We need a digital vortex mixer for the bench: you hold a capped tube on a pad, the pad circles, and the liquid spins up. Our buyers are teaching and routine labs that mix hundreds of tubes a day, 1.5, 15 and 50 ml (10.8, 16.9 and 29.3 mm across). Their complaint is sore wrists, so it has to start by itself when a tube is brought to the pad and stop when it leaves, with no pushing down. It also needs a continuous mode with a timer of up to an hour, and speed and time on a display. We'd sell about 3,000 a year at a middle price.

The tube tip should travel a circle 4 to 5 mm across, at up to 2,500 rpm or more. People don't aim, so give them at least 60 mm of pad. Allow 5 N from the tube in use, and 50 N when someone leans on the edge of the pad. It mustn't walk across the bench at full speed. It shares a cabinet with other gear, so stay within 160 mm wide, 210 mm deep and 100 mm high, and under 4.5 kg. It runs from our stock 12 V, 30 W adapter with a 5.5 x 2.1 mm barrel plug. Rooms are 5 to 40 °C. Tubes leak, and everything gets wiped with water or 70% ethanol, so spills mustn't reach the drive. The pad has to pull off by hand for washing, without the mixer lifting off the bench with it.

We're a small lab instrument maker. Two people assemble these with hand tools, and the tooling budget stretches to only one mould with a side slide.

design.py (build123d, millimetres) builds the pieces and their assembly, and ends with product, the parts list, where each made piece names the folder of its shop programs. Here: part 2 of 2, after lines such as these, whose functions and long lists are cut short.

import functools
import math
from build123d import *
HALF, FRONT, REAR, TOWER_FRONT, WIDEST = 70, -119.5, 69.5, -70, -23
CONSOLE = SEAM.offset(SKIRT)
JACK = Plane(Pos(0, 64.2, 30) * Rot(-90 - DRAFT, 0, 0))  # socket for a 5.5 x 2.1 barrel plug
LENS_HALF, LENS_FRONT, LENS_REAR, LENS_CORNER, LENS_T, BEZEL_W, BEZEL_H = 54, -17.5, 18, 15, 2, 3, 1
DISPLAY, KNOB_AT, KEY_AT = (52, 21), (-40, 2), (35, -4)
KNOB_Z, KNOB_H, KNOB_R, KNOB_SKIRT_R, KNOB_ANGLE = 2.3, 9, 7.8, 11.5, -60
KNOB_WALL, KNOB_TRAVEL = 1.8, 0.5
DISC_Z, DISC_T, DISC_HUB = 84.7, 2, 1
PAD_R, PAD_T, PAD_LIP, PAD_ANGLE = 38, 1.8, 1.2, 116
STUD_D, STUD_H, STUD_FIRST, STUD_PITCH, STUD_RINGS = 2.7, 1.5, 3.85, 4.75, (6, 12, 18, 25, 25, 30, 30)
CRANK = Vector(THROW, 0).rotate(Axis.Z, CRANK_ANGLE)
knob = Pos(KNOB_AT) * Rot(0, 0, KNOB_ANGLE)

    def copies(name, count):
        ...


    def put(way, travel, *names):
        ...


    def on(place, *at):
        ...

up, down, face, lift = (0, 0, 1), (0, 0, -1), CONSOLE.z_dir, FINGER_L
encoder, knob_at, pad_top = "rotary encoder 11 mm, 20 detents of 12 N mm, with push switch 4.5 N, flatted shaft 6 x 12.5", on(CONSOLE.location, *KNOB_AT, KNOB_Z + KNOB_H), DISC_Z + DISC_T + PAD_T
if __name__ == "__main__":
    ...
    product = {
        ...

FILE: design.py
        "order": [
            {"group": "motor", "steps": [
                {"put": ["Motor plate-1"]}, put(down, 25, "Motor-1", "Motor shaft-1"), put(up, 15, *copies("Motor screw", 4)),
                {"group": "crank", "steps": [  # a fork under the retainer bears the outer ring while the carrier is pressed on
                    {"put": ["Eccentric-1"]}, put(up, 25, "Counterweight-1"), put(up, 15, *copies("Weight screw", 2)), put(up, 20, "Retainer-1"),
                    put(up, 15, "Inner ring-1", "Outer ring-1"), put(-CRANK.normalized(), 15, "Circlip-1"), put(up, 15, "Carrier-1"), put(up, 15, *copies("Carrier screw", 3))]},
                put(up, 20, "@crank"), put(-CRANK.normalized(), 12, "Set screw-1"), put(CRANK.normalized().rotate(Axis.Z, 90), 12, "Set screw-2")]},
            {"group": "lid", "steps": [
                {"put": ["Upper housing-1"]}, put(face, 15, "Lens-1"),
                {"group": "deck", "steps": [
                    {"put": ["Deck-1"]}, put(down, 10, *copies("Window", 2)),
                    *[step for k in (1, 2) for step in (
                        {"group": f"sensor {k}", "steps": [{"put": [f"Sensor board-{k}"]}, put(up, 10, f"Light stop-{k}")]}, put(down, 10, f"@sensor {k}"))],
                    put(down, 12, *copies("Sensor screw", 4))]},
                put(up, 20, "@deck"),
                {"group": "panel", "steps": [
                    {"put": ["Panel board-1"]}, put(face, 15, "Display-1", "Touch spring-1"), put(face, 15, "Encoder-1", "Encoder dome-1", "Encoder leaf-1", "Encoder shaft-1")]},
                put(-face, 25, "@panel"), put(-face, 12, *copies("Panel screw", 4)), put(face, 15, "Knob-1"), {"put": copies("Sensor tie", 2), "in_place": "tied"}]},
            {"group": "body", "steps": [{"put": ["Lower body-1"]}, put(JACK.z_dir, 20, "Power socket-1"), put(-JACK.z_dir, 15, "Socket nut-1")]},
            {"group": "head", "steps": [{"put": ["Backing disc-1"]}, put(up, 10, "Pad-1")]},
            {"put": ["Base-1"]}, put(up, 30, "Control board-1"), put(up, 12, *copies("Board screw", 4)),
            put(up, 60, "@motor"), put(up, 20, *copies("Plate screw", 4)), put(up, 10, "Strap-1"), put(up, 12, *copies("Shoulder screw", 2)),
            put(up, 80, "@body"), put(down, 20, *copies("Base screw", 4), *copies("Foot", 4)), {"put": copies("Cable tie", 2), "in_place": "tied"},
            put(up, 50, "@lid"), put(down, 80, *copies("Deck screw", 4), *copies("Console screw", 2)), put(up, 15, "Boot-1"), put(up, 15, "@head"),
        ],
        "show": [
            {"move": {"knob.slide": KNOB_TRAVEL}, "seconds": 0.3}, {"move": {"knob.slide": 0}, "seconds": 0.3}, {"light": True, "seconds": 0.3},
            {"move": {"knob.turn": 180}, "seconds": 1.2}, {"move": {"motor": 2880}, "seconds": 4, "steady": True},
        ],
        "carries": [{"on": ["Pad-1"], "newtons": 5}],
        "spec": {
            "size": [141, 190, 90], "grams": 3800, "volts": 12, "watts": 24, "rpm": 3000, "range_c": [5, 40], "meets": ["water", "ethanol"],
            "loads": [*[{"on": "Pad-1", "newtons": 50, "way": down, "at": [CRANK.X, CRANK.Y - r, pad_top]} for r in (0, 32)], {"joint": "motor", "newton_metres": 0.038}],
            "acts": [
                {"act": "lift", "mate": "bench", "grip": "Lower body-1", "at": [HALF - 1, -13, 35], "by": ["weight"], "curve": [[0, 0], [1, 37], [50, 37]], "source": "worked"},
                {"act": "press the head on", "joint": "head", "from": lift, "to": 0, "grip": "Pad-1", "at": [CRANK.X, CRANK.Y, pad_top], "hold": "Lower body-1",
                 "by": [["Backing disc-1", "Carrier-1"]], "curve": [[lift, 0], [4, 0], [2, 1.4], [1.2, 11], [0.9, 2], [0.4, 2], [0.3, -6], [0.1, -4], [0, 25]], "source": "worked"},
                {"act": "plug in the adapter", "mate": "barrel plug 5.5 x 2.1", "grip": "Power socket-1", "at": JACK.origin, "hold": "Lower body-1",
                 "by": ["the socket's contact spring"], "curve": [[0, 0], [3, 10], [9, 7], [9.5, 15]], "source": "usual for such sockets"},
                {"act": "touch the power key", "mate": "fingertip", "grip": "Lens-1", "at": on(CONSOLE.location, *KEY_AT, BEZEL_H), "hold": "Base-1",
                 "by": ["rigid capacitive key"], "curve": [[0, 0], [0.05, 1]], "source": "usual for such keys"},
                {"act": "key press", "joint": "knob.slide", "from": 0, "to": KNOB_TRAVEL, "grip": "Knob-1", "at": knob_at, "hold": "Base-1",
                 "by": ["Encoder dome-1", "the bought encoder's push switch"], "curve": [[0, 1.3], [0.06, 3.7], [0.14, 4.5], [0.26, 3.4], [0.4, 1.3], [0.48, 2.5], [KNOB_TRAVEL, 4.5]], "source": "worked"},
                {"act": "knob detent", "joint": "knob.turn", "from": 0, "to": 36, "grip": "Knob-1", "at": on(CONSOLE.location * knob, KNOB_R, 0, KNOB_Z + 7), "hold": "Base-1",
                 "by": [["Encoder leaf-1", "Encoder shaft-1"]], "curve": [[0, 0], *[[click + a, torque] for click in (0, 18) for a, torque in ((0.5, 5), (5, 12), (6, 4), (12, 4), (13, -3), (18, 0))]], "source": "worked"},
                {"act": "hold a tube on the pad", "mate": "tube 15", "grip": "Pad-1", "at": [CRANK.X, CRANK.Y, pad_top + STUD_H], "hold": "Base-1",
                 "by": ["rubber studs"], "curve": [[0, 0], [0.2, 2], [0.4, 5]], "source": "worked"},
                {"act": "pull the head off", "joint": "head", "from": 0, "to": lift, "grip": "Pad-1", "at": [CRANK.X + PAD_R, CRANK.Y, DISC_Z + 1], "hold": "Lower body-1",
                 "by": [["Backing disc-1", "Carrier-1"]], "curve": [[0, 11], [0.1, 6], [0.4, 11], [0.5, 2], [1.2, 2], [1.3, -3], [2, 0], [lift, 0]], "source": "worked"},
            ],
        },
    }
